**Background**

Technicians in server rooms look after up to eight computers in one 19 inch rack. They need a screen, keyboard and pointing device there only now and then, and have one rack unit to spare. We need a 1U LCD KVM console drawer: a pull-out screen and keyboard with a built-in switch for eight computers on Cat 5 cable. We expect to make 2,000 a year.

**Goals**

- A 19 inch screen, 1280 x 1024, a full keyboard with number pad, and a touchpad.
- The keyboard can be put away while the screen stays up. It draws out at least 300 mm.
- The screen stands at least upright under a flush neighbour, opens to 105 degrees where the room above is free, and stays at any angle.
- Shut, it stays shut against a 100 N tug. Each release takes at most 15 N.
- The drawn-out keyboard bears 100 N of resting hands.
- One person can swap the unit from the front with a screwdriver, leaving the rear fixings in the rack and the servers running.

**Constraints**

- EIA-310 rack, 1U: hole columns 465.1 mm apart, holes 15.875 mm apart within a unit, M6 screws, opening 450 mm, units directly above and below.
- Rear columns 700 to 800 mm behind the front ones.
- The cabinet door leaves 55 mm in front of the columns.
- At most 17 kg.
- 100 to 240 V through an IEC C14 inlet; at most 25 W in normal use; 0 to 40 °C.
- Rear: eight RJ45 ports, a DB-25 plug for chaining, and a second console's HD-15, two USB-A and two mini-DIN sockets. Front: one USB-A, and an RJ11 jack for firmware.
- Manufacturing cost aim: 400 euro, screen included.

---

Positions below run back from the front face of the rack ears.

**What the brief asks of the structure**

Three cases govern:
- hands on the drawn-out keyboard, 100 N;
- a tug on the locked handle, 100 N;
- the nearly shut screen trying to fall. I estimate 4.2 kg with its centre 0.2 m from the hinge: 4.2 x 9.81 x 0.2 = 8.2 N m.

**1. Two drawers in one rack unit**

One drawer carrying both screen and keyboard needs only one pair of slides, but the keyboard could not go back alone. So each has its own pair.

Two 27 mm slides on edge, one above the other, need 54 mm of height, and there are 43.6. The display slides therefore stand on edge against the side frames, and the keyboard slides lie flat on the frames' lower flanges, 8 mm high.

The tray takes heights 5 to 17, the shut screen 19.6 to 43.3. Keys on both stand up to 0.9 proud and pass at least 0.8 apart. Two acetal rollers in the tray, 0.2 below glide strips on the screen, keep the keys apart if the lid is pressed.

**2. Twenty-seven millimetres beside the panel**

The 19 inch panel module is 396 wide, which leaves 27 a side in the 450 opening. From the centre outwards:

| Piece | Reaches |
|---|---|
| Panel | 198.0 |
| Hinge leaf, 3 | 201.3 |
| Friction washer, 1.5 | 202.8 |
| Support, 2 | 204.8 |
| Ball slide, 9.5, with 0.2 play | 214.5 |
| Frame, 1.5 | 216.0 |
| Rear bracket | 223.0 |

Two millimetres are left. A common 12.7 mm three-member slide is 3.2 thicker and does not fit. The two-member slide gives 464 of travel.

Its inner member is only 102 long. One as long as the rail would stand out some 350 ahead of the hinge, beside the keys. A long ball cage moves half as far as the short member and holds it over the whole stroke.

**3. How far each drawer comes out**

Drawn out, the hinge stands 73.5 in front of the ears. The screen's back then clears a flush neighbour up to 98 degrees. A tab on the support stops it at 120 where the room above is free.

The port keys' strip ends 251 back in the tray and must come out past the screen's face, about 86 in front of the ears. That asks for 337; the keyboard travels 350.

**4. Hands on a keyboard 350 out**

At full travel 140 of the keyboard slide's inner member stays in its rail. The palm rest is 368 ahead of the rail's front end. The hands alone load each slide with 50 x 368 / 140 = 131 N up at the back and 181 N down at the front.

The frames are S355 steel, 1.5 thick. By itself the flange would bend about its fold, 27 from the slide's centre. So its front end is screwed to the foot of a solid positioning block. A 1.5 steel channel under the palm rest carries the hands across the tray.

**5. Locked shut, locked out**

Shut: a 5 mm sprung pin leaves each side of the screen and enters the front ear. A 27 degree greased slope on the ear leads it in. Half the tug, 50 N, acts 10.3 from the screen's skin: 515 N mm / 12.3 mm³ = 42 MPa. Tabs at the tray's rear lie behind the display carriage, so these pins hold the keyboard in too.

Out: a leaf spring on each side of the carriage, 0.8 stainless, snaps out in front of the positioning block. It takes the push of raising the screen, which peaks at about 65 degrees, where friction and weight add up: (12 + 8.2 x cos 65°) x sin 65° / 0.41 = 34 N. The keyboard has a pivoted latch on each side, which catches the block's foot and is freed by a button beside the keys.

**6. A screen that stays where it is put**

A stay holds one angle; friction holds any. Each hinge leaf turns between two greased bronze washers under 4.5 kN. With friction of 0.12 at a mean radius of 5.5, that gives 2 x 0.12 x 4,500 x 5.5 = 5.9 N m a side, or 12 against the 8.2 needed.

Five disc springs in series are each pressed by 0.2, 1.0 in all, so 0.1 of wear costs only about a tenth of the grip.

Shut, the lid rests on a stop 20 from the hinge. An error of 0.1 there moves the handle edge, 435 out, by 2.2. An eccentric cam sets the lid level, which costs less than holding every part that close.

**7. Rack depth and swapping**

A bracket of fixed length fits one rack depth. Here each rear bracket telescopes on a guide along the frame, with about 200 of overlap left at 800 mm. With the front screws out, the unit draws forward off the brackets.

**8. The switch and its cables**

The switch, power supply and rear sockets share a chassis 103 deep behind the drawers. Folding arms of two 260 links carry the harnesses. Fully out, the display's arm spans 480 of its possible 520. The panel's driver board rides in the carriage, so only short leads cross the hinge.

**Making, at 2,000 a year**

The cost aim rules out press tools for the large sheet pieces.

- Frames, ears, brackets, covers, tray and chassis: laser or turret punch, then press brake; galvanised or powder-coated, with threads and earth points masked.
- Hinge leaves and supports: laser-cut C45, hardened, the leaves only at the eye; the supports' stop tabs are folded first.
- Blocks: sawn from bright bar, one milled step.
- Pins, hinge bolts, cams, rollers: turned.
- Handle, front trim, sliders, buttons: moulded; the handle and trim have 1 degree of draft on their outer walls.
- Keypads: moulded silicone. Overlays and palm pad: die-cut film.
- Bought: panel, keyboard, touchpad, ball slides, 12 V 40 W supply, sockets, disc springs, screws.

The front ear, block, leaf, latch and link each have one shape that serves both sides.

**Assembly**

1. Press standoffs and earth studs into the sheet pieces.
2. Fit ears, blocks, display slides and bracket guides to the frames; grease the ears' slopes.
3. Build the tray with its slides, keyboard, touchpad, port keys, rollers and latches.
4. Fit controls, pins and handle to the bezel.
5. Build the carriage and hinges. Lay the leaves and then the panel into the bezel, close the back, set the hinge nuts, and level the lid with the cams.
6. Fit supply, inlet, switch and main board in the chassis.
7. Join the frames to carriage and tray. The carriage sets their spacing, so the screws in the flanges' slots are tightened last.
8. Fit the chassis, arms, harnesses and bonding leads; close the cover; slide on the brackets; test earth and every port.

**Check against the brief**

- Rack unit: met; 43.6 high in a unit of 44.45, and 446 wide behind the ears in the 450 opening.
- Rear columns 700 to 800: met; the rear ears stand 631 back when pushed in, and draw out by up to 280.
- Front space: met; at most 49 of the 55 in front of the columns, with the locks' play.
- Screen, number pad, touchpad and sockets: met; the RJ11 jack is below the screen, so it is reached with the screen up.
- Separate drawers, keyboard travel 300: met, 350.
- Upright under a flush neighbour: met, 98 degrees. 105 with free room: met, 120.
- Stays at any angle: met by calculation; torque to be tested.
- 100 N tug: the pins hold, at 42 MPa in a steel that yields above 300; the whole lock is to be tested.
- Releases at most 15 N: estimated 3 to 5 N for each front pin and 12 N for each rear catch; to be tested, with the keyboard's.
- 100 N of hands: missed. The slides are rated 15 kg a pair, but this load sits far ahead of them: 50 x 368 = 18,400 N mm on each, where the rated 74 N at the middle of the inner member, 105 ahead, gives 7,770. Before release, stronger slides, still 8 high, must be found that carry the tray's weight as well, and be tested; they will cost and weigh more. The flange's bending between slide and foot must be worked out for the same load. The model still has the present, weaker slides.
- Mass: 15.35 kg with the present keyboard slides; the stronger ones may add at most 1.65, to be checked once they are chosen.
- Power: 21 W expected of the 25 allowed; to be tested, as is running at 0 and at 40 °C without a fan. Mains: met, with a C14 inlet and a supply rated 100 to 240 V.
- Swap from the front: met for the fixings; the cables must first be unplugged at the rear. At 800 mm the brackets let go after about 200, so one person handling the 15 kg from there is to be tried. To the buyer: is a walk to the rear acceptable, or shall the rack's cables be long enough to follow the unit out?
- Cost: not costed; the parts list, with the stronger slides, must be priced against the 400 euro before release. Served by shared left and right pieces, bought slides, no large press tools, and the adjustable lid stop.

Weak spots I accept:
- The drawn-out keyboard is springy; I estimate 18 mm of sink at 100 N.
- Under a flush neighbour the screen leans back only 8 degrees.
- Stowing the display takes both hands, one on each rear catch.

One I don't accept: nothing is sealed against spilled liquid, and mains sits behind the tray. A closed tray floor would carry a spill back into the rack with the keyboard. So 21 holes of 8 mm under the keys drain it, more than 150 in front of the ears when the keyboard is fully out. Before release, a cup poured over the keys must be shown not to reach the mains parts.

design.py (build123d, millimetres) builds the pieces and their assembly, and ends with product, the parts list, where each made piece names the folder of its shop programs. Its other words: bodies: what moves as one, the first standing still; joins: how the copies of a body hold; joints: a tree, each at 0 in the pose drawn; after: joints that move first; holds_by: the pair that keeps a setting, or hand, or load; flexible: thin and springy; stops: copies that meet at the end of a range; loops: pins that close a linkage; followers: pushed along until they touch; springs: their two ends; cables: drawn only; order: each copy with the way it comes from, and how far; show: about six seconds of the product at work; stands: false if it is held, hung or bolted down; mounted: what a wall, door or bench holds; set: formed after fitting; comes_out: pulls right out; limbs: a latch, tab or flap that bends as part of its piece; carries: the load of its use; yearly: how many are made in a year; spec: the ratings, loads, sizes and flows of such a product; tools: tool points with their payload. Part 1 of 3:

FILE: design.py
"""1U dual-rail LCD KVM console drawer: eight Cat 5 ports, 19 inch screen."""
import math

from build123d import *


UP, DOWN, FRONT, REAR, OUT, IN = (0, 0, 1), (0, 0, -1), (0, -1, 0), (0, 1, 0), (1, 0, 0), (-1, 0, 0)
SIDES = (1, -1)  # right, left
CUT, BASE = Mode.SUBTRACT, (Align.CENTER, Align.CENTER, Align.MIN)
T, BOARD_T, FILM_T, DRAFT, WALL = 1, 1.6, 0.3, 1, 2  # covers, boards, overlays, mouldings
KEY_PROUD = 0.9  # the screen's keys and the tray's pass 0.8 apart
M3, M4, M3_CLEAR, SINK, STANDOFF_D, POST = 3, 4, 3.4, 1.6, 4.2, 5  # a countersunk head is SINK x its thread across

# Rack face: EIA-310, 19 inch, 1U
HEIGHT, MID, PANEL_X, RACK_X, RACK_PITCH, RACK_SLOT = 43.6, 21.8, 241.3, 465.1 / 2, 15.875, (10.5, 7)
EAR_T, EAR_ROOT, EAR_LEG, EAR_END = 2, 225, 33.6, 37
EAR_RAMP, RAMP_ANGLE = 15, 27  # the greased slope that leads the lock pin in

# Side frames and rear brackets
FRAME_X, FRAME_T, FRAME_Y, FRAME_Z = 216, 1.5, (EAR_RAMP + EAR_T, 614.5), (1.5, 42.6)
FRAME_IN, LEDGE_X, LIP_X = FRAME_X - FRAME_T, 174, 206
BLOCK_T, BLOCK_Y, FOOT_T, FOOT_Z = 4.5, (25, EAR_END), 10, (FRAME_Z[0] + FRAME_T, 14)
FLOAT_SLOT = (5.4, M3_CLEAR)  # the carriage sets the frames' spacing; keyboard slides and chassis float in slots
BRACKET_T, BRACKET_X, BRACKET_H, BRACKET_Y, BRACKET_OUT = 1.2, 223, 38, (236, 631), 280
BRACKET_GAP, BRACKET_LIP = 0.3, 6.5  # lips that hold the guide
GUIDE_Y, GUIDE_H, GUIDE_BOSS, GUIDE_RISE = (225, 612), 34.9, 8, 2.9
GUIDE_SCREW_Y, SLIDE_SCREW_Y = (245, 410, 575), (66, 76)

# Ball slides
SLIDE_W, SLIDE_T, SIDE_ROOM, SLIDE_Y, SLIDE_Z = 27, 9.5, 0.2, (37.5, 610), 27
RUNNER_Y, BALL_D, BALL_PITCH = (462, 564), 4.4, 8
DISPLAY_OUT, DISPLAY_IN, KEYBOARD_OUT = 421, 43, 350
CAGE_Y = (RUNNER_Y[0] - DISPLAY_OUT / 2, RUNNER_Y[1] + DISPLAY_IN / 2)  # the cage goes half as far as the runner, and holds it over the whole stroke
FLAT_X, FLAT_Y, FLAT_Z = 187.5, (FRAME_Y[0], 512), (3, 11)  # keyboard slides

# Carriage and hinges
DECK_Z, ROOF_Z = 19.6, 39.3
BOX_Y, RECESS_Y, CARRIAGE_END, RECESS_X = 329, 372, 436, (-141, 107)
HINGE_Y, HINGE_Z, OPEN, WIDEST = 347.5, 32, 97, 120
SUPPORT_T, SUPPORT_R, SUPPORT_Y, SUPPORT_Z, NOSE_L = 2, 3, 324, 15.5, 12
PAN_X = FRAME_IN - SIDE_ROOM - SLIDE_T - SUPPORT_T
LEAF_T, LEAF_W, LEAF_END = 3, 17, 355
CAM_D, CAM_Y, CAM_THROW = 10, 20, 0.5  # an eccentric on each leaf lands on the support's nose, and is set so that the shut lid is level
BOLT_D, BOLT_FLATS, BOLT_HEAD, BOLT_SEAT, BOLT_L, BOLT_THREAD = 8, 6.4, (10.5, 1.5), 7.6, 28, 6  # hinge bolt
BOLT_PLAY, BOLT_CHAMFER = 0.15, 0.7
WASHER_D, WASHER_T, DISC_H, DISCS, THIN_NUT = 14, 1.5, 1.8, 5, 3  # greased friction stack, set to 6 N m a side by two nuts that are jammed together
LEAF_X = PAN_X - WASHER_T - LEAF_T
STOP_Y = HINGE_Y + (LEAF_W / 2 - (ROOF_Z - HINGE_Z) * math.cos(math.radians(WIDEST))) / math.sin(math.radians(WIDEST))
LAMP_X, LAMP_Z, LAMP = 135, 32.5, (19, 7)
GROMMET_D, GROMMET_SLOT = 10, 5.5  # finished harnesses are laid in through the slot
CHIN_GROMMET_X, PAN_GROMMET = -115, (-62, 30)  # between them the harnesses lie along the hinge, and twist

# Display: X across, Y up the screen from the hinge, Z out of its face
LID_T, SHOULDER, CHIN, CHIN_X, NEST_GAP = 23.4, 26, 6, (-138, 104), 0.2
LID_X = LEAF_X + LEAF_T + 2 * (NEST_GAP + T)  # leaf, back cover and bezel nest with room for their coats
WINDOW, WINDOW_Y = (378, 303), 198
PANEL = (396, 324, 13)  # 19 inch TFT module
HORN_X, HORN_Y, CROWN = 218, (387, 403), 435
HANDLE_Y, HANDLE_T = 362, 20.7
LAP_X, LAP_Y, LAP_Z, LAP_BOSS, LAP_RIM = LEAF_X - 1, HORN_Y[0] - 2, LID_T - 2 * T, 9, 2  # the back cover laps over the handle, and is screwed to four bosses
POCKET, POCKET_Y, POCKET_DEPTH = (124, 28), 406, 15  # finger pocket
SCOOP_X, SCOOP_Y = (91, 125), 410  # open to the front, so that the catches are reached under a neighbour's bezel
GLIDE_X, GLIDE_Y, GLIDE_T, GLIDE_RAMP = (190.5, 202), (31, 392), 1, (20, 0.7)
CONTROL_Y, CONTROL_KEYS, CONTROL_D = 16.3, (-82.5, -59.3, -36.1, -12.9, 20), 9.5
RJ11_X, RJ11, UPGRADE_X, UPGRADE_SLOT = 65, (11.6, 10.4), 78.5, (5.5, 3)
CONTROL_BOARD = ((-104, 96), (8.5, 34))

# Catches: two sprung pins with sliders in the handle, and a leaf spring on each support
PIN_D, PIN_CHAMFER, PIN_BEVEL, PIN_HOLE, PIN_Z, FRONT_PIN_Y = 5, 1, 1.5, 5.4, 31, 369.5
FRONT_PIN, FRONT_SLIDER, FRONT_STROKE = (70, 219), 105, 8
SLIDER_W, SLIDER_HUB, FIN_Y, CATCH_SPRING = 8, 4.5, (413, 424), (6.8, 0.5, 24)
CATCH_T, CATCH_W, CATCH_R, CATCH_ANGLE, CATCH_PRESSED = 0.8, 12, 4, 5, 4
CATCH_Y = (354.5, 372, BLOCK_Y[0] + DISPLAY_OUT - 1.5)  # front end, bend and tip
LOCK_Y = HINGE_Y + DISPLAY_IN - FRONT_PIN_Y - 1  # the pins drop in just before the slides' stops

# Keyboard tray
TRAY_X, TRAY_Z, TRAY_END = 201, (5, 17), 420
NOSE_Y, CORNER_Y, GRIP_X, GRIP_DEPTH = -51.5, -23, (86, 104), 11.5
STEP_X, WING_X, WING_Z, TRIM_END = 167.5, 198.5, 12, -2
TAIL_X, TAIL_END = 155, 494  # the floor's steps run on along the slides, and carry the drawn-out tray
KEY, KEYS_X, KEYS_Y, KEY_TOP = 19, 171, (84, 196), 17.8
KEY_ROWS = ([1.25, 1, 1, 1, 4.75] + [1] * 7 + [2], [2.25] + [1] * 10 + [2.75, 1, 1, 1], [1.75] + [1] * 11 + [2.25, 1, 1, 1],
            [1.5] + [1] * 12 + [1.5, 1, 1, 1], [1] * 13 + [2, 1, 1, 1], [15 / 16] * 16 + [1, 1, 1])
TOUCH_X, TOUCH_W, TOUCH_Y, CLICK_Y = -47.5, 60, (32, 73), (12, 30)
PALM_X, PALM_Y = 170, (-23, -7, 72)
STRIP_X, STRIP_Y = 170, (215, 251)
PORT_KEYS, PORT_KEY = [(-97 + 16 * i, y) for y in (242, 225) for i in range(8)], (11, 4)
STATION_KEYS, STATION_D, DIGITS_AT, DIGITS = [(64, 234), (86, 234)], 7, (44, 236), (15, 11)
*STATUS_LEDS, RESET_AT = [(102.5 + 14 * i, 233) for i in range(4)]
LED_D, POWER_LAMP_X, POWER_LAMP_D, CRUSH = 3, 159, 4, 0.09  # pipes and lamp are pressed in on crush ribs
SELECTOR_BOARD = ((-122, 162), (204, 266))
TRIM_GATE = (30, -15)
BEAM_X, BEAM_Y, BEAM_W, BEAM_T, BEAM_NOTCH = 165, -1, 19, 1.5, 10.5  # under the palm rest
DRAIN_D, DRAIN_GRID = 8, (52, 50, 7, 3)  # under the keys, clear of the keyboard's feet and the leads: a spill runs out in front of the rack
USB_X, USB_Y, USB_Z, VENT_D, VENT_PITCH = 144, -35.5, 10, 2.4, 5.5
ROLLER_AT, ROLLER_D, ROLLER_W, AXLE_D, AXLE_L = (192.5, 8, 14), 8.8, 4, 3.8, 11  # the level lid passes 0.2 over the rollers
RELEASE_AT, RELEASE = (188, 204), (14, 26)
LATCH_T, LATCH_Z, LINK_T, LINK_Z, LINK_W, LINK_TRAVEL = 1.5, 12.1, 2, 13.7, 16, 5.8  # keyboard lock
SKIRT_Y = (TRIM_END + 0.5, 352.5)  # the housing's skirts stand on the wings, and end where the latches swing out
PIVOT_AT, DOWEL_AT, LATCH_NOSE = (RELEASE_AT[0], 332), (190, 354), (205.3, BLOCK_Y[0] + KEYBOARD_OUT - 2)  # the nose stays inside the display slide
DOWEL_D, LINK_CAM, LATCH_SEAT, LATCH_SPRING = 3, 26, (184.5, 368), (3.6, 0.35, 11)
LANCE_Y, LANCE_W, LANCE_L, LINK_SPRING = 235, 3.2, 4.2, (3.2, 0.4, 20)
BUTTON_PEGS, PEG_D, PEG_HOLE, PEG_HEAD = [(0, -7), (0, 7)], 3, 3.2, 4.4

# Switch chassis
CHASSIS_X, CHASSIS_Y, FLOOR_Z, PANEL_WING, COVER_X, COVER_Y = 199, (513, 616), 3, 215, 212, 443
MAIN_BOARD, MAIN_NOTCH, MAIN_Z = ((-110, 153), (533, 614.5)), (96, 572), 8
PORT_Z = MAIN_Z + BOARD_T
RJ45_BODY, RJ45_PITCH = (115, 21, 13.6), 14
USB2_X, DIN_X, VGA_X, SOCKET_Z, VGA_SCREWS = 143, (123.5, 104.5), 77.5, 16, 25
CHAIN_AT, CHAIN_SCREWS = (66.5, 35), 47.04
INLET_AT, INLET, ROCKER_AT, ROCKER = (183.5, 25.5), (19.8, 27.2), (162, 25), (12.8, 22)
SUPPLY_AT, SUPPLY, EARTH_AT = (139, 543), (78, 51, 28), (163, 581)
SCALER_BOARD, SCALER_Z = ((-100, 146), (377, 420)), DECK_Z + POST
PLATE_X, PLATE_Z, PLATE_GROMMETS = (-177, -103), (5.5, 42), ((-128, 33), (-152, 14))  # closes the front wall round the harnesses

# Where the harnesses plug into the boards
MAIN_PLUGS = {"power": (78, 552), "display": (-102, 562), "tray": (-102, 592), "chain": (45, 556)}
SCALER_PLUGS = {"main": (-72, 411), "panel": (-35, 383), "keys": (-88, 385)}
SELECTOR_PLUGS = {"main": (-100, 261), "keyboard": (105, 209), "touchpad": (-41, 209), "usb": (140, 209), "lamp": (149, 209)}
CONTROL_PLUG = (-70, 29.5)

# Cable arms
ARM_L, ARM_W, ARM_T, ARM_Y, UPPER_X, LOWER_X, PIVOT_D = 260, 14, 2, (445, 504), -125, -155, 5
ARM_WASHER = 0.5  # a curved washer holds each link flat, so that the elbows don't droop
ELBOW_Y = sum(ARM_Y) / 2
ARM_ANGLE = math.degrees(math.asin((ELBOW_Y - ARM_Y[0]) / ARM_L))
ARM_REACH = ARM_L * math.cos(math.radians(ARM_ANGLE))
UPPER_Z, LOWER_Z = DECK_Z + T, FLOOR_Z + T


def spots(way, points):
    """Places whose z points along way."""
    return [Plane(p, z_dir=way).location for p in points]


def paired(way, points):
    """The same places on the right, then on the left."""
    return [p for s in SIDES for p in spots((s * way[0], *way[1:]), [(s * x, y, z) for x, y, z in points])]


def sunk(places, depth):
    return [p * Pos(0, 0, -depth) for p in places]


# Screws, each at its head
EAR_SCREWS = paired(OUT, [(FRAME_X, sum(BLOCK_Y) / 2, MID + z) for z in (-11, 11)])
FOOT_SCREWS = paired(DOWN, [(206, sum(BLOCK_Y) / 2, FRAME_Z[0])])  # they hang the ledge's front end on the block
SLIDE_SCREWS = paired(IN, [(FRAME_IN - 1, y, MID) for y in SLIDE_SCREW_Y])
GUIDE_SCREWS = paired(IN, [(FRAME_IN - 1, y, MID) for y in GUIDE_SCREW_Y])
LEDGE_SCREWS = paired(DOWN, [(FLAT_X, y, FRAME_Z[0]) for y in (31, 150, 320, 495)])
WING_SCREWS = paired(UP, [(FLAT_X, y, WING_Z) for y in (60, 280, 400, 491)])
CHASSIS_SCREWS = paired(DOWN, [(FLAT_X, y, FRAME_Z[0]) for y in (527, 600)])
TAB_SCREWS = paired(UP, [(183, COVER_Y + 7, HEIGHT)])
COVER_SCREWS = spots(UP, [(-60, 506, HEIGHT), (60, 506, HEIGHT), (0, 608.5, HEIGHT)])
PLATE_SCREWS = spots(FRONT, [(x, CHASSIS_Y[0], 24) for x in (PLATE_X[0] + 6, PLATE_X[1] - 6)])
SUPPLY_SCREWS = spots(DOWN, [(SUPPLY_AT[0] + x, SUPPLY_AT[1], FLOOR_Z) for x in (-27.5, 27.5)])
MAIN_SCREWS = spots(UP, [(x, y, PORT_Z) for x, y in ((-103, 540), (-66, 606), (-5, 540), (89, 540), (62, 586), (146, 580))])
JACK_SCREWS = spots(REAR, [(x + s * span / 2, CHASSIS_Y[1], z) for x, z, span in ((VGA_X, SOCKET_Z, VGA_SCREWS), (*CHAIN_AT, CHAIN_SCREWS)) for s in SIDES])
GROUND_SCREWS = paired(REAR, [(208.5, CHASSIS_Y[1], 23)])
RUNNER_SCREWS = paired(IN, [(PAN_X, RUNNER_Y[0] + y, SLIDE_Z) for y in (10, 60, 92)])
PAN_SCREWS = paired(OUT, [(PAN_X + SUPPORT_T, y, SLIDE_Z) for y in (382, 425)])
CATCH_SCREWS = paired(OUT, [(PAN_X + SUPPORT_T + CATCH_T, CATCH_Y[0] + y, SLIDE_Z) for y in (4, 12)])
CAM_SCREWS = paired(OUT, [(PAN_X + SUPPORT_T, CAM_Y - CAM_THROW, DECK_Z - HINGE_Z)])
ROOF_SCREWS = paired(UP, [(x, 430, ROOF_Z + T) for x in (188, 60)])
BOX_SCREWS = paired(FRONT, [(180, BOX_Y, 27.5)])
SCALER_SCREWS = spots(UP, [(x, y, SCALER_Z + BOARD_T) for x, y in ((-93, 413), (10, 384), (128, 413), (118, 348))])
LEAF_SCREWS = paired(OUT, [(LID_X, y, -8) for y in (38, 200, 248)])
PANEL_SCREWS = paired(OUT, [(LID_X, y, -8) for y in (93, 330)])
ARCH_SCREWS = spots(UP, [(-211, 396.5, 0), (-84, 422, 0), (0, 427, 0), (84, 422, 0), (211, 396.5, 0)])
HANDLE_SCREWS = paired(DOWN, [(x, 379, -LID_T) for x in (63, 189)])
CONTROL_SCREWS = spots(DOWN, [(x, CONTROL_Y, -POST - BOARD_T) for x in (-98, -47.7, 3.5, 90)])
CORNER_SCREWS = paired(UP, [(192, -9, TRAY_Z[1])])
HOUSING_SCREWS = spots(UP, [(x, 410, TRAY_Z[1]) for x in (-135, 0, 135, FLAT_X, -FLAT_X)]) + paired(UP, [(*PIVOT_AT, TRAY_Z[1])])
TRIM_SCREWS = spots(DOWN, [(x, -19, TRAY_Z[0]) for x in (-100, 0, 100)])
KEYBOARD_SCREWS = paired(DOWN, [(130, y, TRAY_Z[0]) for y in (95, 185)])
TOUCH_SCREWS = spots(DOWN, [(TOUCH_X + x, 50, TRAY_Z[0]) for x in (-22, 22)])
BEAM_SCREWS = paired(DOWN, [(100, BEAM_Y, TRAY_Z[0])])
USB_SCREWS = spots(DOWN, [(USB_X + x, -18, TRAY_Z[0]) for x in (-11, 11)])
SELECTOR_SCREWS = spots(DOWN, [(x, y, TRAY_Z[1] - POST - BOARD_T) for x, y in ((-113, 233.5), (-65, 233.5), (-17, 233.5), (28.5, 233.5), (75, 244), (155, 244))])
UPPER_PIVOTS = spots(UP, [(UPPER_X, ARM_Y[0], UPPER_Z), (UPPER_X + ARM_REACH, ELBOW_Y, UPPER_Z + ARM_T), (UPPER_X, ARM_Y[1], UPPER_Z + ARM_T)])
LOWER_PIVOTS = spots(UP, [(LOWER_X, ARM_Y[0], TRAY_Z[0] + T), (LOWER_X + ARM_REACH, ELBOW_Y, LOWER_Z + ARM_T), (LOWER_X, ARM_Y[1], LOWER_Z)])
MAIN_POSTS, SCALER_POSTS, CONTROL_POSTS, SELECTOR_POSTS = (sunk(screws, POST + BOARD_T) for screws in (MAIN_SCREWS, SCALER_SCREWS, CONTROL_SCREWS, SELECTOR_SCREWS))
HOUSING_POSTS, WING_POSTS = sunk(HOUSING_SCREWS[:3], TRAY_Z[1] - TRAY_Z[0]), sunk(HOUSING_SCREWS[3:], TRAY_Z[1] - WING_Z + T)

# Earth studs, each at its flush head: mains earth, then the bonds of chassis, cover, carriage, bezel and tray
EARTH_STUD, CHASSIS_STUD, PAN_STUD, TRAY_STUD = Pos(*EARTH_AT, FLOOR_Z), Pos(-160, 590, FLOOR_Z), Pos(-160, 400, DECK_Z), Pos(-125, 385, TRAY_Z[0])
COVER_STUD, BEZEL_STUD = Pos(-160, 555, HEIGHT) * Rot(180, 0, 0), Pos(-126, 19, 0) * Rot(180, 0, 0)


def block(x, y, z, mode=Mode.ADD):
    """A block between limits."""
    with Locations((min(x), min(y), min(z))):
        Box(*(abs(b - a) for a, b in (x, y, z)), align=Align.MIN, mode=mode)


def area(x, y, radius=0, mode=Mode.ADD):
    """A rectangle between limits."""
    with Locations((sum(x) / 2, sum(y) / 2)):
        size = abs(x[1] - x[0]), abs(y[1] - y[0])
        RectangleRounded(*size, radius, mode=mode) if radius else Rectangle(*size, mode=mode)


def upward(sketch):
    return [f if f.normal_at().Z > 0 else -f for f in sketch.faces()]


def about(centre, size):
    return centre - size / 2, centre + size / 2


def bent(axis, span, path, t=T, r=None):
    """A strip of sheet over span along axis. Its middle follows path; its bends have an inner radius of r, or else t."""
    plane = {"x": Plane.YZ.offset(min(span)), "y": Plane.XZ.offset(-max(span)), "z": Plane.XY.offset(min(span))}[axis]
    path = [Vector(p) for p in path]
    ways = [(b - a).normalized() for a, b in zip(path, path[1:])]
    turns = list(zip(ways[:1] + ways, ways + ways[-1:]))
    left, right = ([p + (u + v).cross(Vector(DOWN)) * s * t / 2 / (1 + u.dot(v)) for p, (u, v) in zip(path, turns)] for s in SIDES)
    with BuildPart() as strip:
        with BuildSketch(plane) as section:
            Polygon(*right, *reversed(left), align=None)
            for (u, v), *pair in list(zip(turns, left, right))[1:-1]:
                for corner, radius in zip(pair if u.cross(v).Z > 0 else pair[::-1], (r or t, (r or t) + t)):
                    fillet(section.vertices().sort_by_distance(corner)[0], radius)
        extrude(amount=abs(span[1] - span[0]))
    add(strip.part)


def drafted(outline, height, angle=DRAFT):
    """An outline raised with draft."""
    with BuildPart() as body:
        extrude(outline, height, dir=UP)
        draft([f for f in body.faces() if abs(f.normal_at().Z) < 0.1], Plane.XY, angle)
    return body.part


def holes(places, d, depth=6):
    with Locations(places):
        Hole(d / 2, depth)


def countersinks(places, depth=3, d=M3):
    with Locations(places):
        CounterSinkHole((d + 0.4) / 2, SINK * d / 2, depth, 90)


def keyhole(x, y, z, edge):
    """A grommet's hole through a wall that stands on y, slotted to the wall's edge."""
    holes(spots(FRONT, [(x, y, z)]), GROMMET_D, 2)
    block(about(x, GROMMET_SLOT), (y, y + T), (z, edge), CUT)


def collars(places, under):
    """Tapped collars that start so far under the screws' heads."""
    with Locations(sunk(places, under + T)):
        Cylinder((M3 + T) / 2, T, align=BASE)
    holes(sunk(places, under), M3, 2 * T)


def rack_ear(x, y):
    """The three slots of a 19 inch rack ear."""
    with BuildPart() as slots:
        with BuildSketch(Plane.XZ.offset(-y)):
            with Locations([(x, i * RACK_PITCH) for i in (-1, 0, 1)]):
                SlotOverall(*RACK_SLOT)
        extrude(amount=4, both=True)
    add(slots.part, mode=CUT)


WALL_AT = Pos(FRAME_X, 0, MID)  # origin of the pieces that serve on both frames
ON_WALLS = [Pos(s * FRAME_X, 0, MID) * Rot(0, 90 - 90 * s, 0) for s in SIDES]


def on_wall(places):
    return [WALL_AT.inverse() * p for p in places if p.position.X > 0]

def make_frame(side):
    x, (z0, z1) = side * (FRAME_X - FRAME_T / 2), FRAME_Z
    with BuildPart() as frame:
        bent("y", FRAME_Y, [(side * LEDGE_X, z0 + FRAME_T / 2), (x, z0 + FRAME_T / 2), (x, z1 - FRAME_T / 2), (side * LIP_X, z1 - FRAME_T / 2)], FRAME_T)
        block((side * 177, side * LIP_X), (COVER_Y, COVER_Y + 14), (z1 - FRAME_T, z1))  # carries the cover
        with BuildSketch(Plane.YZ.offset(x)):  # room for the lock pin
            with Locations((FRAME_Y[0], PIN_Z)):
                SlotCenterToCenter(2 * (LOCK_Y - FRAME_Y[0]), PIN_HOLE + 1)
        extrude(amount=FRAME_T, both=True, mode=CUT)
        with BuildSketch():
            with Locations([(p.position.X, p.position.Y) for p in LEDGE_SCREWS + CHASSIS_SCREWS]):
                SlotOverall(*FLOAT_SLOT)
        extrude(amount=z0 + FRAME_T, mode=CUT)
        countersinks(EAR_SCREWS, d=M4)
        holes(SLIDE_SCREWS + TAB_SCREWS, M3, 3)
        holes(GUIDE_SCREWS + FOOT_SCREWS, M3_CLEAR, 3)
    return frame.part

def make_front_ear():
    leg, lift = -FRAME_T - EAR_T / 2, EAR_RAMP * math.tan(math.radians(RAMP_ANGLE))
    with BuildPart() as ear:
        bent("z", about(0, EAR_LEG), [(PANEL_X - FRAME_X - 5, EAR_T / 2), (leg + lift, EAR_T / 2), (leg, EAR_T / 2 + EAR_RAMP), (leg, EAR_END)], EAR_T)
        with BuildSketch(Plane.XZ):
            area((EAR_ROOT - FRAME_X, PANEL_X - FRAME_X), about(0, HEIGHT), 1.5)
        extrude(amount=-EAR_T)
        rack_ear(RACK_X - FRAME_X, 0)
        holes(spots(OUT, [(leg, LOCK_Y, s * (PIN_Z - MID)) for s in SIDES]), PIN_HOLE + 0.4, 2)
        holes(on_wall(EAR_SCREWS), M4 + 0.2)
    return ear.part


BLOCK_AT = Pos(FRAME_IN - EAR_T, sum(BLOCK_Y) / 2, FOOT_Z[0])
BLOCK_H, FOOT_H, FOOT_TAP = MID + EAR_LEG / 2 - FOOT_Z[0], FOOT_Z[1] - FOOT_Z[0], 4.5


def make_positioning_block():
    """Drawn out, the rear catch drops in front of its post, and the keyboard latch in front of its foot."""
    y = about(0, BLOCK_Y[1] - BLOCK_Y[0])
    with BuildPart() as stop:
        block((-BLOCK_T, 0), y, (0, BLOCK_H))
        block((-FOOT_T, 0), y, (0, FOOT_H))
        holes([BLOCK_AT.inverse() * p for p in EAR_SCREWS[:2]], M4, 2 * FOOT_T)
        holes([BLOCK_AT.inverse() * FOOT_SCREWS[0]], M3, FRAME_T + FOOT_TAP)
    return stop.part


def make_bracket_guide():
    """Stands off the frame on three bosses, so that the bracket's lips pass behind it."""
    seats = on_wall(sunk(GUIDE_SCREWS, 1 + FRAME_T))
    with BuildPart() as guide:
        block((GUIDE_RISE, GUIDE_RISE + FRAME_T), GUIDE_Y, about(0, GUIDE_H))
        for depth, mode in ((0, Mode.ADD), (FRAME_T, CUT)):
            with Locations(sunk(seats, GUIDE_RISE + depth)):
                Cone(GUIDE_BOSS / 2 + GUIDE_RISE, GUIDE_BOSS / 2, GUIDE_RISE, align=BASE, mode=mode)
        holes(seats, M3)
    return guide.part


def make_rear_bracket():
    t, depth, end = BRACKET_T, BRACKET_X - FRAME_X - BRACKET_GAP, BRACKET_Y[1] - BRACKET_T / 2
    web = BRACKET_GAP + depth - t / 2
    with BuildPart() as bracket:
        with BuildSketch(Plane.XZ.offset(10 - end)):  # the edges are curled round the guide
            with Locations((BRACKET_GAP + depth / 2, 0)):
                SlotOverall(BRACKET_H, depth, rotation=90)
                SlotOverall(BRACKET_H - 2 * t, depth - 2 * t, rotation=90, mode=CUT)
            area((0, depth / 2), about(0, BRACKET_H - 2 * BRACKET_LIP), mode=CUT)
        extrude(amount=end - 10 - BRACKET_Y[0])
        bent("z", about(0, BRACKET_H - depth - 2), [(web, end - 11), (web, end), (PANEL_X - FRAME_X - 5, end)], t)
        with BuildSketch(Plane.XZ.offset(-BRACKET_Y[1])):
            area((EAR_ROOT - FRAME_X, PANEL_X - FRAME_X), about(0, HEIGHT), 1.5)
        extrude(amount=t)
        rack_ear(RACK_X - FRAME_X, end)
        holes(spots(OUT, [(web, BRACKET_Y[0] + 9, 0)]), M3_CLEAR, 2)
    return bracket.part


def make_slide_rail(thick, y, runner, travel, screws, threaded):
    """Outer member of a 27 mm ball slide: web on z = 0, with a stop at each end of the runner's travel. Its raceways are flat"""
    w = SLIDE_W / 2
    with BuildPart() as rail:
        with BuildSketch(Plane.XZ.offset(-y[1])):
            area((-w, w), (0, thick - 0.5), 2)
            area((1 - w, w - 1), (1, thick - 1.5), 1, CUT)
            area((2.5 - w, w - 2.5), (3, thick), mode=CUT)
        extrude(amount=y[1] - y[0])
        if threaded:
            with Locations(screws):
                Cylinder(2.2, 3.5, align=BASE)
            holes(screws, M3, 4)
            block((-w + 2, w - 2), (runner[1], runner[1] + 1.5), (0.5, thick - 1.5))
        else:
            countersinks(screws, 2)
            for s in SIDES:
                block((7 * s, 12 * s), (runner[0] - travel[0] - 3, runner[0] - travel[0]), (0.5, thick - 2.2))
            block((-w + 2, w - 2), (runner[1] + travel[1], runner[1] + travel[1] + 2), (0.5, thick - 2.2))
    return rail.part


def make_slide_runner(thick, y, screws, d, floor):
    """Inner member of a 27 mm ball slide."""
    w = SLIDE_W / 2
    with BuildPart() as runner:
        with BuildSketch(Plane.XZ.offset(-y[1])):
            area((-8, 8), (floor, thick))
            area((1.1 - w, w - 1.1), (thick - 3.3, thick - 2.5))
            area((2 - w, w - 2), (thick - 3.3, thick - 1.6))
            area((-6.8, 6.8), (0, thick - 1.2), mode=CUT)
        extrude(amount=y[1] - y[0])
        with Locations([(0, at, thick - d) for at in screws]):
            Cylinder(d / 2 + 0.8, d, align=BASE)
        holes([Pos(0, at, thick) for at in screws], d, d + 0.5)
    return runner.part


def make_display_rail():
    screws = spots(UP, [(s * (SLIDE_Z - MID), y, 1) for s in SIDES for y in SLIDE_SCREW_Y + GUIDE_SCREW_Y])
    return make_slide_rail(SLIDE_T, SLIDE_Y, RUNNER_Y, (DISPLAY_OUT, DISPLAY_IN), screws, False)


def make_ball_cage():
    x, z, count = SLIDE_W / 2 - 3.25, 3.8, int((CAGE_Y[1] - CAGE_Y[0]) / BALL_PITCH)
    with BuildPart() as cage:
        block((-x - 0.3, x + 0.3), CAGE_Y, (1.1, z + 1.5))
        block((0.3 - x, x - 0.3), CAGE_Y, (1.5, SLIDE_T), CUT)
        for y in GUIDE_SCREW_Y:  # windows for the rail's screws
            block((1.5 - x, x - 1.5), about(y, 10), (0, SLIDE_T), CUT)
        with Locations((0, sum(CAGE_Y) / 2, z)):
            with GridLocations(2 * x, BALL_PITCH, 2, count):
                Sphere(BALL_D / 2, rotation=(0, 90, 0))
    return cage.part


def make_display_runner():
    return make_slide_runner(SLIDE_T + SIDE_ROOM, RUNNER_Y, [p.position.Y for p in RUNNER_SCREWS[:3]], 4, 2.5)


def make_keyboard_rail():
    rail = make_slide_rail(FLAT_Z[1] - FLAT_Z[0], FLAT_Y, (FLAT_Y[0], FLAT_Y[1] - 5), None, [Pos(0, p.position.Y) for p in LEDGE_SCREWS[:4]], True)
    with BuildPart() as stopped:
        add(rail)
        for s in SIDES:
            block((8.5 * s, 12 * s), (FLAT_Y[0], FLAT_Y[0] + 3), (0.5, 4.2))
    return stopped.part


def make_keyboard_runner():
    with BuildPart() as runner:
        add(make_slide_runner(FLAT_Z[1] - FLAT_Z[0], (FLAT_Y[0], FLAT_Y[1] - 5), [p.position.Y for p in WING_SCREWS[:4]], M3, 2.8))
        for s in SIDES:
            block((7.5 * s, 11.5 * s), (FLAT_Y[0] + 3 + KEYBOARD_OUT, FLAT_Y[0] + 8 + KEYBOARD_OUT), (2.8, 5))
    return runner.part


def d_shell(width, height, mode=Mode.ADD):
    """The outline of a D-sub shell."""
    with BuildSketch() as shell:
        Trapezoid(width + 0.8, height, 80, rotation=180)
        fillet(shell.vertices(), 2)
    add(shell.sketch, mode=mode)


def make_chassis():
    (y0, y1), z, top, x = CHASSIS_Y, FLOOR_Z + T / 2, FRAME_Z[1], CHASSIS_X - T / 2
    shelf = UPPER_PIVOTS[2].position.Z - T / 2
    with BuildPart() as chassis:
        bent("y", (y0 + 3, y1 - 3), [(-x, top), (-x, z), (x, z), (x, top)])
        bent("x", about(0, 2 * CHASSIS_X - 4), [(y1 - 10, z), (y1 - T / 2, z), (y1 - T / 2, top)])
        block(about(0, 2 * PANEL_WING), (y1 - T, y1), (FLOOR_Z + 3, top))
        # Front wall, shelves for the cable arms and flanges for the cover
        for span in ((-CHASSIS_X + 2, LOWER_X - 10), (UPPER_X + 10, CHASSIS_X - 2)):
            bent("x", span, [(y0 + 9, z), (y0 + T / 2, z), (y0 + T / 2, top - 2)])
        bent("x", (UPPER_X + 10, CHASSIS_X - 2), [(y0 + T / 2, top - 9), (y0 + T / 2, top - T / 2), (y0 - 13, top - T / 2)])
        bent("x", about(UPPER_X, 16), [(y0 + 9, z), (y0 + T / 2, z), (y0 + T / 2, shelf), (ARM_Y[1] - 7, shelf)])
        block(about(LOWER_X, 16), (ARM_Y[1] - 7, y0 + 9), about(z, T))
        block((-17, 17), (y1 - T, y1), (top - 3, top), CUT)
        bent("x", (-15, 15), [(y1 - T / 2, top - 9), (y1 - T / 2, top - T / 2), (y1 - 13, top - T / 2)])
        with BuildSketch(Plane.XZ.offset(-y0)):  # vents
            with Locations((-30, 24), (135, 24)):
                with GridLocations(6, 6, 12, 4):
                    Circle(2)
        extrude(amount=2, both=True, mode=CUT)
        with BuildSketch(Plane.XZ.offset(-y1)):
            area(about(0, RJ45_BODY[0] + 0.6), (PORT_Z - 0.3, PORT_Z + RJ45_BODY[2] + 0.3))
            area(about(USB2_X, 15), (PORT_Z - 0.3, PORT_Z + 15.9))
            with Locations([(at, SOCKET_Z) for at in DIN_X]):
                Circle(6)
            with Locations((VGA_X, SOCKET_Z)):
                d_shell(17.3, 9)
            with Locations(CHAIN_AT):
                d_shell(40.4, 9.8)
            with Locations(INLET_AT):
                Rectangle(*INLET)
            with Locations(ROCKER_AT):
                Rectangle(*ROCKER)
        extrude(amount=2, both=True, mode=CUT)
        holes(JACK_SCREWS, M3_CLEAR, 2)
        holes(MAIN_POSTS, STANDOFF_D, 2)
        holes([EARTH_STUD, CHASSIS_STUD], M4, 2)
        countersinks(SUPPLY_SCREWS + PLATE_SCREWS)
        collars(CHASSIS_SCREWS, FRAME_T + T)
        collars(COVER_SCREWS, 2 * T)
        collars(GROUND_SCREWS + UPPER_PIVOTS[2:] + LOWER_PIVOTS[2:], T)
    return chassis.part


def make_cable_plate():
    """."""
    y = CHASSIS_Y[0] + T
    with BuildPart() as plate:
        block(PLATE_X, (y, y + T), PLATE_Z)
        for (x, z), edge in zip(PLATE_GROMMETS, PLATE_Z[::-1]):
            keyhole(x, y, z, edge)
        collars(PLATE_SCREWS, 2 * T)
    return plate.part


def make_rear_cover():
    with BuildPart() as cover:
        block(about(0, 2 * COVER_X), (COVER_Y, CHASSIS_Y[1]), (FRAME_Z[1], HEIGHT))
        countersinks(TAB_SCREWS + COVER_SCREWS)
        holes([COVER_STUD], M4, 2)
    return cover.part


def make_board(outline, screws, notch=None):
    with BuildPart() as board:
        with BuildSketch() as shape:
            area(*outline)
            for x, y in notch or ():
                area(x, y, mode=CUT)
            fillet(shape.vertices(), 1)
            with Locations([(p.position.X, p.position.Y) for p in screws]):
                Circle(1.6, mode=CUT)
        extrude(amount=BOARD_T)
    return board.part


def make_main_board():
    with BuildPart() as board:
        add(make_board(MAIN_BOARD, MAIN_SCREWS, [((MAIN_NOTCH[0], 200), (500, MAIN_NOTCH[1]))]))
        holes([Pos(VGA_X + s * VGA_SCREWS / 2, CHASSIS_Y[1] - 5.9) for s in SIDES], 3.2)  # the sockets' shield legs
        holes([Pos(USB2_X + s * 6.57, CHASSIS_Y[1] - y) for s in SIDES for y in (9.9, 15.55)], 2.3)
    return board.part


def make_scaler_board():
    """Its leg reaches into the right hinge box and carries the lamp."""
    (x0, x1), (y0, y1) = SCALER_BOARD
    return make_board(((x0, x1), (BOX_Y + 5, y1)), SCALER_SCREWS, [((-200, RECESS_X[1] + 4), (300, y0))])


def make_control_board():
    return make_board(CONTROL_BOARD, CONTROL_SCREWS, [(about(RJ11_X, RJ11[0] + 2), (0, CONTROL_Y + RJ11[1] / 2 + 1))])


def make_selector_board():
    return make_board(SELECTOR_BOARD, SELECTOR_SCREWS)


def make_rj45_jacks():
    """Eight RJ45 jacks, IEC 60603-7: mouth 11.9 x 6.8, latch slots 6.3 and 4.06, catch 2.4 deep."""
    width, depth, height = RJ45_BODY
    with BuildPart() as jacks:
        block(about(0, width), (-depth, 0), (0, height))
        for x in (RJ45_PITCH * (i - 3.5) for i in range(8)):
            block(about(x, 11.9), (-8.8, 0), (4.4, 11.2), CUT)
            block(about(x, 6.3), (-11.2, 0), (2.9, 6.5), CUT)
            block(about(x, 4.06), (-2.4, 0), (1.2, 3), CUT)
            block(about(x, 6.3), (-11.2, -2.4), (1.2, 3), CUT)
    return jacks.part


def usb_mouth(z):
    """USB Type-A: 12.5 x 5.1 with its tongue, opening toward +y."""
    block(about(0, 12.5), (-9, 0), about(z, 5.1), CUT)
    block(about(0, 11.1), (-9, -0.5), (z + 0.1, z + 1.95))


def make_usb_pair():
    with BuildPart() as sockets:
        block(about(0, 14.4), (-17, 0), (0, 15.6))
        usb_mouth(3.6)
        usb_mouth(12)
    return sockets.part


def make_mini_din():
    """Six-pin mini-DIN socket (PS/2)."""
    z = SOCKET_Z - PORT_Z
    with BuildPart() as socket:
        block(about(0, 14), (-13, 0), (0, 13))
        with BuildSketch(Plane.XZ):
            with Locations((0, z)):
                Circle(5.7)
        extrude(amount=-1.2)
        with BuildSketch(Plane.XZ.offset(-1.2)):
            with Locations((0, z)):
                Circle(4.8)
                Circle(4, mode=CUT)
                with Locations([(s * x, y) for s in SIDES for x, y in ((1.3, -2), (2.6, 0), (2, 2))]):
                    Circle(0.5)
                with Locations((0, 1.2)):
                    Rectangle(1.4, 2.4)
        extrude(amount=7, mode=CUT)
    return socket.part


def make_d_sub(width, height, span, rows, pitch, depth, male):
    """D-sub to IEC 60807-3: flange on y = 0, shell toward +y."""
    with BuildPart() as socket:
        block(about(0, span + 6), (-depth, 0), about(0, 2 * (SOCKET_Z - PORT_Z)))
        with BuildSketch(Plane.XZ):
            d_shell(width, height)
        extrude(amount=-6)
        with BuildSketch(Plane.XZ.offset(-6)):
            if male:
                d_shell(width - 0.8, height - 0.8)
            with Locations([((i - (n - 1) / 2) * pitch + shift, z) for n, z, shift in rows for i in range(n)]):
                Circle(0.5, mode=CUT if male else Mode.ADD)
        extrude(amount=5, mode=CUT)
        holes(spots(REAR, [(s * span / 2, 0, 0) for s in SIDES]), M3, 6)
    return socket.part


def make_vga_socket():
    return make_d_sub(16.3, 8, VGA_SCREWS, ((5, 2, 0.5), (5, 0, -0.6), (5, -2, 0.5)), 2.29, 11, False)


def make_chain_plug():
    return make_d_sub(39.6, 9, CHAIN_SCREWS, ((13, 1.4, 0), (12, -1.4, 0)), 2.77, 9, True)


def snap_body(size, depth, flange):
    """A panel part that snaps into 1 mm sheet: flange on y = 0, body toward -y."""
    block(about(0, flange[0]), (0, 2), about(0, flange[1]))
    block(about(0, size[0] - 0.2), (-depth, 0), about(0, size[1] - 0.2))
    block(about(0, 5), (-T - 2, -T), about(0, size[1] + 0.8))


def make_inlet():
    """IEC 60320 C14, upright: recess 24.25 x 16.3, pins 2 x 4, 14 apart, earth 4 off and 3 longer."""
    with BuildPart() as inlet:
        snap_body(INLET, 18, (23.5, 30.5))
        with BuildSketch(Plane.XZ.offset(-2)) as recess:
            Rectangle(16.3, 24.25)
            chamfer(recess.vertices().group_by(Axis.X)[-1], 4.5)
        extrude(amount=18.2, mode=CUT)
        for x, z, length in ((-2, -7, 12), (-2, 7, 12), (2, 0, 15)):
            block(about(x, 4), (-25, length - 16.2), about(z, 2))
    return inlet.part


def make_rocker_switch():
    with BuildPart() as switch:
        snap_body(ROCKER, 13, (15.5, 26))
        with BuildSketch(Plane.YZ):
            Polygon((1, -9.5), (2.6, -9.5), (3, 0), (5.5, 9.5), (1, 9.5), align=None)
        extrude(amount=5, both=True)
        for z in (-4, 4):
            block(about(0, 4.8), (-20, -12), about(z, 0.8))
    return switch.part


def make_power_supply():
    length, width, height = SUPPLY
    with BuildPart() as supply:
        Box(*SUPPLY, align=BASE)
        block((length / 2 - 13, length / 2), about(0, width), (15, height), CUT)  # five screw terminals
        holes([Pos(x, 0) for x in (-27.5, 27.5)], M3, 5)
    return supply.part

def make_support(side):
    x0, x1, wide = side * PAN_X, side * (PAN_X + SUPPORT_T), (STOP_Y, STOP_Y + 13)
    x, z = (x0 + x1) / 2, ROOF_Z - SUPPORT_T / 2
    with BuildPart() as support:
        with BuildSketch(Plane.YZ.offset(min(x0, x1))):
            area((SUPPORT_Y, RUNNER_Y[1]), (SUPPORT_Z, ROOF_Z + 1), 3)
            area((wide[0] - 2, wide[1] + 2), (ROOF_Z - SUPPORT_T - SUPPORT_R - 1, HEIGHT), mode=CUT)
            area((0, SUPPORT_Y + NOSE_L), (HINGE_Z - CAM_D / 2, 2 * HEIGHT), 3, CUT)
            with Locations((HINGE_Y, HINGE_Z)):
                double_d(0.1, CUT)
        extrude(amount=SUPPORT_T)
        bent("y", wide, [(x, HINGE_Z - 2), (x, z), (side * (PAN_X - 8), z)], SUPPORT_T, SUPPORT_R)  # the leaf meets this tab at the widest opening
        holes(RUNNER_SCREWS, 4.5, 3)
        holes(CATCH_SCREWS, M3, 3)
        countersinks(PAN_SCREWS)
    return support.part


def make_stop_cam():
    """Z is 0 on its outer face, about its screw.."""
    with BuildPart() as cam:
        with Locations((CAM_THROW, 0, -WASHER_T - SUPPORT_T)):
            Cylinder(CAM_D / 2, WASHER_T + SUPPORT_T, align=BASE)
        countersinks([Pos()], CAM_D, M4)
    return cam.part


def make_rear_catch():
    """A leaf spring that points back from the support's outer face, x = 0. Pressed from the side, its tip clears the positioning block.."""
    (front, bend, tip), x = CATCH_Y, CATCH_T / 2
    with BuildPart() as catch:
        bent("z", about(0, CATCH_W), [(x, front), (x, bend), (x + (tip - bend) * math.tan(math.radians(CATCH_ANGLE)), tip)], CATCH_T, CATCH_R)
        holes(spots(OUT, [(0, p.position.Y, 0) for p in CATCH_SCREWS[:2]]), M3 + 0.2, 2)
    return catch.part

def double_d(play, mode=Mode.ADD):
    """The hinge bolt's section: round, with two flats."""
    with BuildSketch() as section:
        Circle((BOLT_D + play) / 2)
        Rectangle(2 * BOLT_D, BOLT_FLATS + max(play, 0), mode=Mode.INTERSECT)
    add(section.sketch, mode=mode)


def make_hinge_bolt():
    with BuildPart() as bolt:
        Cylinder(BOLT_HEAD[0] / 2, BOLT_HEAD[1], align=BASE)
        with BuildSketch():
            double_d(-BOLT_PLAY)
        extrude(amount=-BOLT_SEAT)
        with Locations((0, 0, -BOLT_L)):
            Cylinder(BOLT_THREAD / 2, BOLT_L, align=BASE)
        chamfer(bolt.edges().sort_by(Axis.Z)[0], BOLT_CHAMFER)
    return bolt.part


def make_friction_washer():
    with BuildPart() as washer:
        with BuildSketch():
            Circle(WASHER_D / 2)
            double_d(0.1, CUT)
        extrude(amount=WASHER_T)
    return washer.part


def make_disc_spring():
    """DIN 6796 M6: 2.0 high when free, 4.5 kN as fitted."""
    with BuildPart() as disc:
        with BuildSketch(Plane.XZ):
            Polygon((3.2, DISC_H - 1.5), (6.2, 0), (7, 0), (7, 1.5), (4, DISC_H), (3.2, DISC_H), align=None)
        revolve()
    return disc.part


def make_hinge_leaf():
    """Runs up the display's side and carries the panel. X is its thickness, Y its length from the hinge."""
    place = Pos(LEAF_X, 0, DECK_Z - HINGE_Z).inverse()
    with BuildPart() as leaf:
        with BuildSketch(Plane.YZ):
            area((0, LEAF_END), about(0, LEAF_W))
            Circle(LEAF_W / 2)
            Circle(BOLT_D / 2, mode=CUT)
        extrude(amount=LEAF_T)
        holes([place * p for p in LEAF_SCREWS[:3]], M3)
        holes([place * p for p in PANEL_SCREWS[:2]], M3_CLEAR)
        holes([place * CAM_SCREWS[0]], M4, 8)
    return leaf.part


def make_carriage_pan():
    x, z, end, edge, (left, right) = PAN_X - T / 2, DECK_Z + T / 2, CARRIAGE_END - T / 2, PAN_X - 3, RECESS_X
    with BuildPart() as pan:
        bent("y", (RECESS_Y + 3, CARRIAGE_END - 3), [(-x, ROOF_Z - 3), (-x, z), (x, z), (x, ROOF_Z - 3)])
        for span in ((2 - PAN_X, left - 1), (right + 1, PAN_X - 2)):
            block(span, (BOX_Y + 3, RECESS_Y + 5), about(z, T))
        bent("x", (left + 1, right - 1), [(RECESS_Y + 9, z), (RECESS_Y + T / 2, z), (RECESS_Y + T / 2, ROOF_Z)])
        block(about(UPPER_X, 16), (end - 9, ARM_Y[0] + 7), about(z, T))  # shelf for the cable arm
        for s in SIDES:
            bent("x", about(s * 180, 16), [(BOX_Y + 9, z), (BOX_Y + 1.5, z), (BOX_Y + 1.5, 33)])
            block(about(s * 183, 14), (HINGE_Y - 9, RECESS_Y - 4), about(z, T), CUT)  # spanners reach the hinge nuts from below
        for span in ((-edge, UPPER_X - 10), (UPPER_X + 10, edge)):  # rear wall
            bent("x", span, [(end - 9, z), (end, z), (end, ROOF_Z - T / 2), (end - 12, ROOF_Z - T / 2)])
        keyhole(PAN_GROMMET[0], RECESS_Y, PAN_GROMMET[1], ROOF_Z)
        holes(SCALER_POSTS, STANDOFF_D, 2)
        holes([PAN_STUD], M4, 2)
        collars(PAN_SCREWS, SUPPORT_T + T)
        collars(ROOF_SCREWS + BOX_SCREWS, 2 * T)
        collars(UPPER_PIVOTS[:1], T)
    return pan.part


def make_carriage_cover():
    z, edge, (left, right) = ROOF_Z + T / 2, LEAF_X - 1.5, RECESS_X
    with BuildPart() as cover:
        block(about(0, 2 * PAN_X - 1), (RECESS_Y + 1, CARRIAGE_END), about(z, T))
        for s, inner in ((-1, left), (1, right)):
            bent("x", (inner + 2 * s, s * edge), [(RECESS_Y + 5, z), (BOX_Y + T / 2, z), (BOX_Y + T / 2, DECK_Z + 0.4)])
            bent("y", (BOX_Y + 3, RECESS_Y - 1), [(inner + 9 * s, z), (inner + s * T / 2, z), (inner + s * T / 2, DECK_Z + 1.2)])
        block(about(LAMP_X, LAMP[0] + 0.4), (BOX_Y, BOX_Y + T), about(LAMP_Z, LAMP[1] + 0.4), CUT)
        countersinks(ROOF_SCREWS + BOX_SCREWS)
    return cover.part


def make_lamp_lens():
    """Z points out of the hinge box; the flange is glued behind the wall."""
    with BuildPart() as lens:
        with Locations((0, 0, -1.5)):
            Box(LAMP[0] + 5, LAMP[1] + 3, 1.5, align=BASE)
        with BuildSketch():
            Rectangle(*LAMP)
        extrude(amount=2.5, taper=8)
    return lens.part


def arch(inset=0.0, mode=Mode.ADD):
    """The display's arched top with its two horns."""
    x, (y0, y1) = HORN_X - inset, HORN_Y
    with BuildSketch() as top:
        with BuildLine():
            Polyline((-x, y1 - inset), (-x, y0 + inset), (x, y0 + inset), (x, y1 - inset))
            ThreePointArc((x, y1 - inset), (0, CROWN - inset), (-x, y1 - inset))
        make_face()
    add(upward(top.sketch), mode=mode)


def control_windows(play, mode):
    with Locations([(x, CONTROL_Y) for x in CONTROL_KEYS]):
        Circle(CONTROL_D / 2 + play, mode=mode)
    area(about(RJ11_X, RJ11[0] + play), about(CONTROL_Y, RJ11[1] + play), mode=mode)
    area(about(UPGRADE_X, UPGRADE_SLOT[0]), about(CONTROL_Y - 1, UPGRADE_SLOT[1]), mode=mode)


def make_bezel():
    x, z, back, (left, right) = LID_X - T / 2, -T / 2, 1.2 - LID_T, CHIN_X
    with BuildPart() as bezel:
        bent("y", (SHOULDER + 3, HORN_Y[0] - 2), [(-x, back + 0.8), (-x, z), (x, z), (x, back + 0.8)])
        for span in ((1.5 - LEAF_X, left - 2), (right + 2, LEAF_X - 1.5)):
            bent("x", span, [(SHOULDER + 9, z), (SHOULDER + T / 2, z), (SHOULDER + T / 2, back)])
        bent("x", CHIN_X, [(SHOULDER + 9, z), (CHIN + T / 2, z), (CHIN + T / 2, back)])
        with BuildSketch():
            area(about(0, 2 * LID_X - 6), (HORN_Y[0] - 5, HORN_Y[0] + 1))
            arch()
        extrude(amount=-T)
        with BuildSketch():
            area(about(0, WINDOW[0]), about(WINDOW_Y, WINDOW[1]))
            control_windows(0.4, Mode.ADD)
        extrude(amount=-T, mode=CUT)
        countersinks(ARCH_SCREWS + LEAF_SCREWS + PANEL_SCREWS)
        holes(paired(OUT, [(LID_X, FRONT_PIN_Y, DECK_Z - PIN_Z)]), PIN_HOLE, 2)
        keyhole(CHIN_GROMMET_X, CHIN, DECK_Z - HINGE_Z, back)
        holes([BEZEL_STUD], M4, 2)
        holes(CONTROL_POSTS, STANDOFF_D, 2)
    return bezel.part


def make_back_cover():
    x, z, (left, right) = LID_X - NEST_GAP - 1.5 * T, T / 2 - LID_T, CHIN_X
    with BuildPart() as cover:
        bent("y", (SHOULDER + 2, HANDLE_Y - 4), [(-x, -3.5), (-x, z), (x, z), (x, -3.5)])
        block((-LAP_X, LAP_X), (SHOULDER, LAP_Y), about(z, T))
        bent("y", (CHIN + 2.5, SHOULDER - 2), [(left + T / 2, -1.5), (left + T / 2, z), (right - T / 2, z), (right - T / 2, -1.5)])
        block((left + 3, right - 3), (CHIN, SHOULDER + 1), about(z, T))
        holes(LEAF_SCREWS + PANEL_SCREWS, M3_CLEAR, 3)
        countersinks(HANDLE_SCREWS)
    return cover.part


def make_lcd_panel():
    with BuildPart() as panel:
        block(about(0, PANEL[0]), about(WINDOW_Y, PANEL[1]), (-T - PANEL[2], -T))
        holes(PANEL_SCREWS, M3, 10)
    return panel.part


def handle_body(inset, height):
    """The handle's outside, or with an inset the room in it. Z is 0 on the bezel and rises to the display's back."""
    with BuildPart() as body:
        with BuildSketch(mode=Mode.PRIVATE) as outline:
            arch(inset)
            area(about(0, 2 * (LID_X - 2.2 - inset)), (HANDLE_Y + inset, HORN_Y[1] - 5))
        add(drafted(outline.sketch, height))
        with BuildSketch(Plane.XY.offset(HANDLE_T)):
            area(about(0, POCKET[0] + 2 * inset), about(POCKET_Y - 1, POCKET[1] + 2 * inset), 6 + inset)
            for s in SIDES:
                area((s * (SCOOP_X[0] - inset), s * (SCOOP_X[1] + inset)), (SCOOP_Y - inset, CROWN + 10), 4 + inset)
        extrude(amount=-POCKET_DEPTH - inset, taper=2 * DRAFT, mode=CUT)
    return body.part


def pin_notch(x):
    """A notch for the lock pin, open toward the bezel."""
    with BuildPart() as notch:
        with BuildSketch():
            with Locations((x, FRONT_PIN_Y)):
                Rectangle(4.6, PIN_HOLE + 1.5)
        extrude(amount=PIN_Z - DECK_Z - T + PIN_HOLE / 2, taper=4)
    return notch.part


HANDLE_RIB = FRONT_SLIDER - SLIDER_W / 2 - CATCH_SPRING[2] - 0.8
HANDLE_NOTCHES = [s * x for s in SIDES for x in (HANDLE_RIB, LID_X - 3.4)]
LAP_BOSSES = [(p.position.X, p.position.Y) for p in HANDLE_SCREWS]


def lap_pilots():
    """The holes for the back cover's screws, widest at the cover.."""
    with BuildPart() as pilots:
        with BuildSketch(Plane.XY.offset(LAP_Z)):
            with Locations(LAP_BOSSES):
                Circle(1.25)
        extrude(amount=-LAP_BOSS, taper=0.5)
    return pilots.part


def make_handle():
    bosses = [(p.position.X, p.position.Y) for p in ARCH_SCREWS]
    with BuildPart() as handle:
        add(handle_body(0, HANDLE_T))
        add(handle_body(WALL, HANDLE_T - WALL), mode=CUT)
        with BuildSketch():  # bosses and the springs' seats
            with Locations(bosses):
                Circle(3)
            for s in SIDES:
                area(about(s * HANDLE_RIB, 1.4), (HANDLE_Y + 1, FRONT_PIN_Y + 9))
        extrude(amount=HANDLE_T - 1, taper=-0.6)
        with BuildSketch():
            with Locations(bosses):
                Circle(1.25)
        extrude(amount=13, taper=0.5, mode=CUT)
        for end in (LAP_Z, LAP_Z - LAP_BOSS):  # the back cover's bosses stand out of both faces of the wall
            with BuildSketch(Plane.XY.offset(HANDLE_T - 1)):
                with Locations(LAP_BOSSES):
                    Circle(3)
            extrude(amount=end - HANDLE_T + 1, taper=DRAFT)
        add(lap_pilots(), mode=CUT)
        with BuildSketch(Plane.XY.offset(HANDLE_T)):  # a rim keeps fingers off the back cover's edge
            for margin, mode in ((1.8, Mode.ADD), (0.4, CUT)):
                area(about(0, 2 * (LAP_X + margin)), (HANDLE_Y + 1, LAP_Y + margin), mode=mode)
        extrude(amount=LAP_RIM, taper=DRAFT)
        add([pin_notch(x) for x in HANDLE_NOTCHES], mode=CUT)
        for s in SIDES:
            block((s * (FRONT_SLIDER - SLIDER_W / 2 - FRONT_STROKE), s * (FRONT_SLIDER + SLIDER_W / 2)), (FIN_Y[0] - 0.4, FIN_Y[1] + 0.4), (0, HANDLE_T), CUT)
        with BuildSketch(Plane.XZ.offset(-HORN_Y[1])):
            with Locations([(s * (SCOOP_X[1] + 7 + VENT_PITCH * i), z) for s in SIDES for i in range(13) for z in (5, 10, 15)]):
                Circle(VENT_D / 2)
        extrude(amount=HORN_Y[1] - CROWN, mode=CUT)
    return handle.part


PIN_NOSE = PIN_BEVEL * math.tan(math.radians(RAMP_ANGLE))


def make_lock_pin():
    """Its nose is bevelled to the ear's slope. Knurled where the slider sits; the knurl is not drawn"""
    r, length = PIN_D / 2, FRONT_PIN[1] - FRONT_PIN[0]
    with BuildPart() as pin:
        with BuildSketch(Plane.XZ):
            Polygon((0, 0), (r - PIN_CHAMFER, 0), (r, PIN_CHAMFER), (r, length - PIN_NOSE), (r - PIN_BEVEL, length), (0, length), align=None)
        revolve()
    return pin.part
